We build 7.4 V packs from two 18650 lithium-ion cells in series, for cordless appliances.
We need a battery protection board that lies on the cell ends and disconnects the pack when it is misused.

1. **Volume and cost.** 300,000 a year. This is a cheap product and cost matters a great deal.
2. **Room.** The cells are 18.4 mm across and stand side by side, touching. We lay an insulating sheet on them. The board and the strips folded onto it must stay at least 0.5 mm inside the outline around both cells, so that the shrink sleeve closes. Height above the sheet, with all parts: 3 mm at most.
3. **Cell connections.** Nickel strips, 3 to 5 mm wide and 0.1 to 0.15 mm thick, come from the pack's positive end, negative end and midpoint. We spot-weld them to the board. They can come up over either long side.
4. **Wires.** Three wires leave at one narrow end and are soldered by hand. Two carry power for both load and charger (cores up to 1.2 mm); one carries the temperature signal.
5. **Load.** 8 A continuously with the pack at 45 °C, and 15 A for 5 seconds without cutting off.
6. **Overload.** Disconnect by 40 A, and on a short circuit. Work again once the load is removed, with nothing to replace.
7. **Cell limits.** Full charge is 8.4 V. Stop charging before either cell passes 4.35 V, and stop discharging before either falls below 2.5 V. Current the other way must remain possible. The charger does the regulating.
8. **Temperature.** The appliance reads a 10 kΩ (at 25 °C) thermistor in the pack and stops when it is too hot.
9. **Storage.** Draw at most 10 µA at rest.
10. **Marking.** Show the polarity at every power connection.

---

**What the current and the cells ask for**

The board has to pass 15 A with warm switches, yet open by 40 A with cold ones. That window, more than the 8 A load, sizes the switches. Charge and discharge must be blocked separately. A MOSFET that is off still conducts one way through its body diode, so I need two in series, back to back. A fuse would be cheaper, but it has to be replaced after an overload and can't tell charge from discharge.

I put the switches in the negative line, where N-channel parts can be driven directly from the cell voltage. They are rated at 20 V. A reversed charger on a full pack could put 8.4 + 8.4 = 16.8 V across them.

**Four switch pairs and a low trip voltage**

The switches serve as their own current shunt: the protection chip reads the voltage drop across them. I choose dual MOSFETs in TSSOP-8 packages, with one drain in common and 5 mΩ per switch (6 mΩ at most). One package puts 10 mΩ in the path; four in parallel give 2.5 mΩ, or 3 mΩ at most.

The chip is ordered to trip at 0.08 V, within 0.01 V. That gives 0.08 / 0.0025 = 32 A, or about 30 A with the copper included.

The worst case for the 15 A peak is a low chip with poor switches at about 90 °C, where resistance is up by a third:

- Four packages trip at 0.07 / (0.003 × 1.33) = 17.5 A, less about an ampere for copper. That passes.
- Three packages trip at 0.07 / (0.004 × 1.33) = 13 A. That fails.

A chip with a higher trip voltage would allow cheaper switches. But the heat just before cut-off is trip voltage times current: at 30 A, 0.2 V makes 6 W, while 0.08 V makes 2.4 W. On a small board against lithium cells, I take the lower figure.

**An outline that follows the cells**

The board is 33 × 16 mm: two lobes of 8 mm radius, one over each cell, with flat ends. Its outermost corners are 8.47 mm from the cell centres, so they stay 0.73 mm inside the 9.2 mm cell radius.

A plain rectangle is simpler to cut, but it loses. At 16 mm wide it could be only 25 mm long, and the wire pads, chip and switch row take 27 mm. At 33 mm long it could be only 9.5 mm wide, and the cell connections and switches need more than 12 mm.

The laminate is FR4, 0.8 mm thick. The tallest part, the SOT-23-6 chip, stands up to 1.45 mm, so the total is 2.25 mm plus solder. The common 1.6 mm laminate would reach 3.05 mm. MOSFETs on the underside would also break the 3 mm limit, and any part there would press on the cells, so everything stands on top.

**Where the strips land**

Spot-welding straight onto thin copper would damage it. Each strip therefore gets a nickel-plated steel plate, 6.2 × 2.8 × 0.4 mm, soldered to a land 0.1 mm larger all round. A 5 mm strip leaves 0.6 mm of plate on either side.

B+ and B- sit at one long edge, each over its own cell. The midpoint plate, BM, sits in the middle of the opposite edge. All three could share one edge, but even with that edge left at full width, a BM land there would come within 0.15 mm of the first two switches' leads and take the copper that carries their current to B-.

The edges are cut back where the strips fold: by 0.4 mm at B+ and B-, and by 0.7 mm at the BM waist. A 0.15 mm strip then stays within the board's 16 mm width.

**A stepped row of switches**

The four packages stand in a row at 3.8 mm pitch, which leaves 0.8 mm between their 3 mm bodies. Each spans 6.4 mm over its leads. The last two sit 1.6 mm lower than the first two:

- In line with the first two, their leads would run 0.15 mm under the B- plate.
- If all four were lowered, the first two would have lead tips 0.15 mm from the BM land, with no room for a track.

**Two layers for the load current**

B+ runs straight to P+ on top. The return current must get from P- past the chip and the BM land to the switches. That land already reaches the 0.5 mm copper margin at the edge, so nothing can pass outside it. The return goes along the underside instead.

Six plated holes in the P- pad and eleven vias beside it take the current down. Sixteen vias, four under each switch package, bring it up: 8 / 16 = 0.5 A each. Fifteen more join the B- copper on the two faces.

Copper is 70 µm a side, or 0.25 mΩ per square. A return path about 17 mm long and 10 mm wide adds roughly 0.4 mΩ; 35 µm copper would double that. On the underside, the B- copper stops 3.9 mm short of the widest B+ strip.

**Wires, temperature and signs**

The pads P+, T and P- line up at one flat end. They are 2.1 mm wide, which leaves 0.45 mm on each side of a 1.2 mm core. They are pinned by 4, 4 and 6 plated holes, so that hand soldering and wire pull don't rely on the copper's bond alone.

The thermistor stands beside the B+ plate and connects T to P-. The appliance supplies its current; fed from the pack, 10 kΩ would draw 0.8 mA at rest.

The board fits the cells either way round, so a plus or minus sign is printed beside B+, B-, P+ and P-.

**Bought parts**

- One two-cell protection chip, SOT-23-6: charge stops at 4.28 V a cell, discharge at 2.9 V, with about 7 µA draw.
- Four dual MOSFETs as above.
- Three 0603 resistors: two of 330 Ω feed the chip's supply and midpoint pins, and one of 2 kΩ feeds its sense pin.
- Two 0402 capacitors of 100 nF, which filter the two cell inputs.
- One 0603 thermistor, 10 kΩ.

The MOSFET resistance and the chip's trip voltage are one joint specification. Neither may be replaced alone.

**Making it at 300,000 a year**

Boards are drilled, plated, etched, masked and tinned in panels. The thick copper needs tracks and gaps of at least 0.2 mm. A 2 mm cutter routes the outline, so the notch corners have a 1 mm radius. The boards break out at the flat ends, more than 6 mm from the nearest capacitor, because ceramic capacitors crack when a board bends.

The plates are blanked from strip, tumbled, nickel-plated and taped. They can then be placed like any other component.

**Order of assembly**

1. Test the bare panel and print solder paste.
2. Place the small parts, chip and MOSFETs, then the three plates.
3. Reflow everything in one pass.
4. Inspect, break out the boards, and test cut-offs, trip current (34 A at most at 25 °C), standby draw and the resistance at T.
5. The pack maker welds B-, BM and B+, solders the wires, wakes the board with a charger and fits the sleeve.

**Check against the brief**

One need is missed: the board must disconnect a misused pack, but it lets a lasting overload just under the trip go on. The model below still lacks the thermal cut-off that has to stop this, described in the last paragraph. It must be settled before the board is released.

1. Volume: met by panel work, taped parts and one reflow. Cost: not costed; the parts, panels, assembly and end test must be priced before release.
2. Room: met, 0.73 mm inside the outline and about 2.4 mm high with solder.
3. Strips: the plates take the full 5 mm width. Weld heat on the solder beneath is to be tested.
4. Wires: met, three pads at one end.
5. Load: I rate the board at 10 A. I estimate junctions of about 85 °C at that current with poor switches in a sleeved pack at 45 °C, to be tested. The 15 A peak passes by calculation, also to be tested.
6. Overload: 0.09 / 0.0025 = 36 A with a high chip and typical switches, or about 34 A with the copper included. Cold or unusually good switches come closer to 40 A, and switches that are both could pass it, so this is to be tested. The end test also rejects any board that trips above 34 A at 25 °C. A third more resistance at 90 °C is about 0.5% a degree, so at 0 °C the switches have about 13% less than at 25 °C, and 40 × 0.87 = 34.8 A. The brief names no lowest temperature, so I take 0 °C; a colder pack needs a lower limit. The share of rejects isn't known yet and will add cost. The board recovers when the load is removed. A short circuit also exceeds the trip voltage, but it isn't shown that the switches survive until the chip opens. The cells' short-circuit current and the chip's delay must be checked against the switches' pulse rating before release, then tested.
7. Cell limits: met at the chip's nominal settings, with 4.35 - 4.28 = 0.07 V to spare on charge and 2.9 - 2.5 = 0.4 V on discharge. The chip's tolerance must be specified within those margins, to be confirmed at the end test. Current the other way still flows, through the body diode of the switch that is off.
8. Temperature: met, 10 kΩ between T and P-.
9. Storage: the chip draws about 7 µA by specification. That leaves 3 µA for the thermal cut-off, so the total is to be tested.
10. Marking: met at all four power connections. BM and T carry no lettering and are known by their middle position.

The main weakness is a lasting overload just under the trip, at about 20 A once the switches are warm. I estimate junctions near 140 °C on a typical board, about 175 °C with a high chip in a pack at 45 °C, and over 200 °C in a tight sleeve. The underside then becomes too hot for the cells. Only the appliance can stop this, by acting on the thermistor. If it doesn't, the cells could catch fire, so the board must get a self-resetting thermal cut-off beside the switches that stops discharge before the underside harms the cells, yet holds through the 15 A peak. Its setting and place are to be worked out and tested, and it will add cost.

design.py (build123d, millimetres) builds the pieces and their assembly, and ends with product, the parts list, where each made piece names the folder of its shop programs. Its other words: bodies: what moves as one, the first standing still; joins: how the copies of a body hold; order: each copy with the way it comes from, and how far; part_of: the larger machine; yearly: how many are made in a year; spec: the ratings, loads, sizes and flows of such a product.

FILE: design.py
"""Protection board for two lithium-ion cells in series, with three plates for the pack's nickel strips."""
from build123d import *


FULL_VOLTS, RATED_AMPS = 8.4, 10  # continuous current, with the pack's strips and wires to take the heat away

# Board: each lobe lies inside the end of one 18650 cell (18.4 across), on the pack's insulating sheet
BOARD_L = 33
END_X = BOARD_L / 2
BOARD_T = 0.8
COPPER_OZ = 2  # a side
LOBE_R = 8
LOBE_X = 9.75
WAIST_Y = -7.3  # the BM strip folds over this edge; set out for the plate's land
WAIST_R = 3
NOTCH_X, NOTCH_Y = 5.6, 7.6  # the B+ and B- strips fold over these edges; set out for the plates' lands
ROUTER_R = 1
COPPER_EDGE = 0.5  # pours, pads and the plates' lands stop this far inside the outline

# Weld plates, each in the middle of a land that shows a solder fillet all round
PLATE_L, PLATE_W, PLATE_T, PLATE_R = 6.2, 2.8, 0.4, 0.7
LAND_MARGIN = 0.1
PLATE_X = 9.6
PLATE_INSET = COPPER_EDGE + LAND_MARGIN + PLATE_W / 2  # back from the edge with its land
PLATES = {
    "B+": (-PLATE_X, NOTCH_Y - PLATE_INSET),
    "BM": (0, WAIST_Y + PLATE_INSET),
    "B-": (PLATE_X, NOTCH_Y - PLATE_INSET),
}

# Wire pads, each pinned to the board by two rows of plated holes
WIRE_PAD_X, WIRE_PAD_W, WIRE_PAD_R = -15.9, 2.1, 0.1
WIRE_HOLE_D, WIRE_HOLE_ROWS = 0.45, 1.3
WIRE_PADS = {  # y, length, columns of holes
    "P+": (2.8, 3.9, (-15.4, -13.3)),
    "T": (-0.25, 3.4, (-15.4, -13.6)),
    "P-": (-3.25, 4.1, (-15.4, -13.2, -12.2)),
}
WIRE_HOLES = {name: [(x, y + side * WIRE_HOLE_ROWS / 2) for x in columns for side in (1, -1)]
              for name, (y, _, columns) in WIRE_PADS.items()}

# Polarity signs beside the B+, B-, P+ and P- terminals; BM and T are the middle ones
SIGN_SIZE, SIGN_STROKE = 1.3, 0.2
SIGNS = [("+", (-5, 5.8)), ("-", (13.3, 3.2)), ("+", (-10.7, 2.8)), ("-", (-10.7, -4.9))]

# Places of the soldered parts
FET_X, FET_PITCH, FET_Y = -1.8, 3.8, (1.15, 1.15, -0.45, -0.45)  # the last two give way to the B- vias
FETS = [(FET_X + i * FET_PITCH, y) for i, y in enumerate(FET_Y)]
CHIP = (-5.8, -1.5)
SENSE_RESISTOR = (-4.75, 1.85)
THERMISTOR = (-8.05, 2.05)
FILTER_RESISTOR_X, FILTER_RESISTOR_Y = (-8.6, -10.1), -0.95
FILTER_CAPACITOR_X, FILTER_CAPACITOR_Y = (-8.7, -9.9), -3.55

# Vias that carry the pours from one side to the other
VIA_D, VIA_PITCH = 0.4, 0.8
VIA_ROWS = [(-2.5, 5.5, 4), (1.1, 5.5, 4), (5.8, 3.7, 7)]  # first x, y, count; the last row clears the B- land
PLUS_VIAS = [(-13.4, 6.1), (-13.4, 5.25), (-13.4, 4.4), (-14.4, 5.25), (-15.3, 4.4)]
CELL_VIAS = [(x + i * VIA_PITCH, y) for x, y, count in VIA_ROWS for i in range(count)]
RETURN_VIAS = [(-14.2, -5.1), *[(x, y) for x in (-13.05, -11.85) for y in (-5.1, -6.1)],
               *[(x, y) for x in (-10.7, -9.55, -8.4) for y in (-5.8, -6.75)]]
THERMISTOR_VIAS = [(-9.15, 3.3), (-9.15, 2.5)]
STEP_VIA = (4.1, -1.6)  # where the row of MOSFETs steps
SOURCE_VIA_DX, SOURCE_VIA_DY = (-0.95, -0.05), (-1.5, -0.6)  # under each MOSFET
GATE_VIA_DX, GATE_VIA_DY, GATE_FEED_DY = -0.95, 1.65, 0.3  # under each MOSFET; the feed under the first only
SOURCE_VIAS = [(x + dx, y + dy) for x, y in FETS for dx in SOURCE_VIA_DX for dy in SOURCE_VIA_DY]
GATE_FEED_VIA = (FET_X + GATE_VIA_DX, FET_Y[0] + GATE_FEED_DY)
GATE_VIAS = [(x + GATE_VIA_DX, y + GATE_VIA_DY) for x, y in FETS]
VIAS = [*PLUS_VIAS, *CELL_VIAS, *RETURN_VIAS, *THERMISTOR_VIAS, STEP_VIA, *SOURCE_VIAS, GATE_FEED_VIA, *GATE_VIAS]

# Lanes of the signal tracks
PLUS_LANE_X, PLUS_LANE_Y = -6.85, 0.25
MID_LANE_X, MID_LANE_Y = -11.05, -5.05
DISCHARGE_LANE_X = -3.5
CHIP_LANE_DX, CHIP_LANE_DY = 0.97, 0.6  # from their leads, two tracks slant past each other under the chip
CHARGE_LANE_Y = (-3.2, -4.45)

# Pours, as rectangles (x0, y0, x1, y1) that the outline trims
PLUS_POUR = [(-END_X, 1.7, -9.8, LOBE_R), (-END_X, 3.9, -5.8, LOBE_R)]
MID_POUR = [(-6, -LOBE_R, 4.1, -3.8)]
MINUS_POUR = [(-5.2, 3.6, END_X, LOBE_R), (-2.8, 1.2, END_X, LOBE_R)]
FILTER_POUR = [(-10.75, -4.75, -6.6, -2.2)]
SENSOR_POUR = [(-END_X, -1.6, -12.2, 1)]
RETURN_POUR = [(-END_X, -LOBE_R, -11.4, -2.2), (-END_X, -LOBE_R, -7.3, -5.4)]
SOURCE_POUR = [(x - 1.5, y - 3.6, x + 0.55, y - 0.2) for x, y in FETS]  # under the MOSFETs
DRAIN_POUR = [*[(x + 0.75, y - 2.6, x + 1.5, y + 2.6) for x, y in FETS],
              *[(x + 0.75 - FET_PITCH, y - 2.2, x + 1.5, y + 1.9) for x, y in FETS[1:]]]  # all the room left under the MOSFETs spreads their heat
MINUS_POUR_UNDER = [(-3.2, 3.1, END_X, LOBE_R), (3.3, 1.6, END_X, LOBE_R)]  # well clear of the B+ strip
RETURN_POUR_UNDER = [(-END_X, -LOBE_R, END_X, 3.9)]


def make_board():
    with BuildPart() as board:
        with BuildSketch() as outline:
            with Locations((-LOBE_X, 0), (LOBE_X, 0)):
                Circle(LOBE_R)
            with Locations((0, WAIST_Y)):
                Rectangle(2 * LOBE_X, LOBE_R - WAIST_Y, align=(Align.CENTER, Align.MIN))
            fillet(outline.vertices().filter_by_position(Axis.Y, WAIST_Y - 0.01, WAIST_Y + 0.01), WAIST_R)
            # flat ends, where the board breaks from its panel
            Rectangle(BOARD_L, 3 * LOBE_R, mode=Mode.INTERSECT)
            # notches for the strips
            with Locations(*[(side * (NOTCH_X + LOBE_R), NOTCH_Y + LOBE_R / 2) for side in (-1, 1)]):
                RectangleRounded(2 * LOBE_R, LOBE_R, ROUTER_R, mode=Mode.SUBTRACT)
        extrude(amount=BOARD_T)
        with Locations(*[at for holes in WIRE_HOLES.values() for at in holes]):
            Hole(WIRE_HOLE_D / 2)
        with Locations(*VIAS):
            Hole(VIA_D / 2)
    return board.part


def make_weld_plate():
    with BuildPart() as plate:
        with BuildSketch():
            RectangleRounded(PLATE_L, PLATE_W, PLATE_R)
        extrude(amount=PLATE_T)
    return plate.part


if __name__ == "__main__":
    board, plate = make_board(), make_weld_plate()
    assembly = Compound(children=[
        Location((0, 0, 0)) * board,  # Board-1
        *[Location((x, y, BOARD_T)) * plate for x, y in PLATES.values()],  # Weld plate
    ])

PLATE_COPIES = [f"Weld plate-{i + 1}" for i in range(len(PLATES))]
product = {
    "name": "Two-cell lithium-ion protection board",
    "yearly": 300000,
    "part_of": "7.4 V battery pack of two 18650 cells",
    "pieces": {
        "Board": {"folder": "board", "material": "FR4", "finish": "green"},
        "Weld plate": {"folder": "weld_plate", "material": "steel DC01", "finish": "nickel"},
    },
    "bodies": {"board": ["Board-1", *PLATE_COPIES]},
    "joins": [[copy, "Board-1", "solder"] for copy in PLATE_COPIES],
    "order": [{"put": ["Board-1"]}, {"put": PLATE_COPIES, "from": [0, 0, 1], "travel": 5}],
    "spec": {"size": [BOARD_L, 2 * LOBE_R, None], "volts": FULL_VOLTS},
}
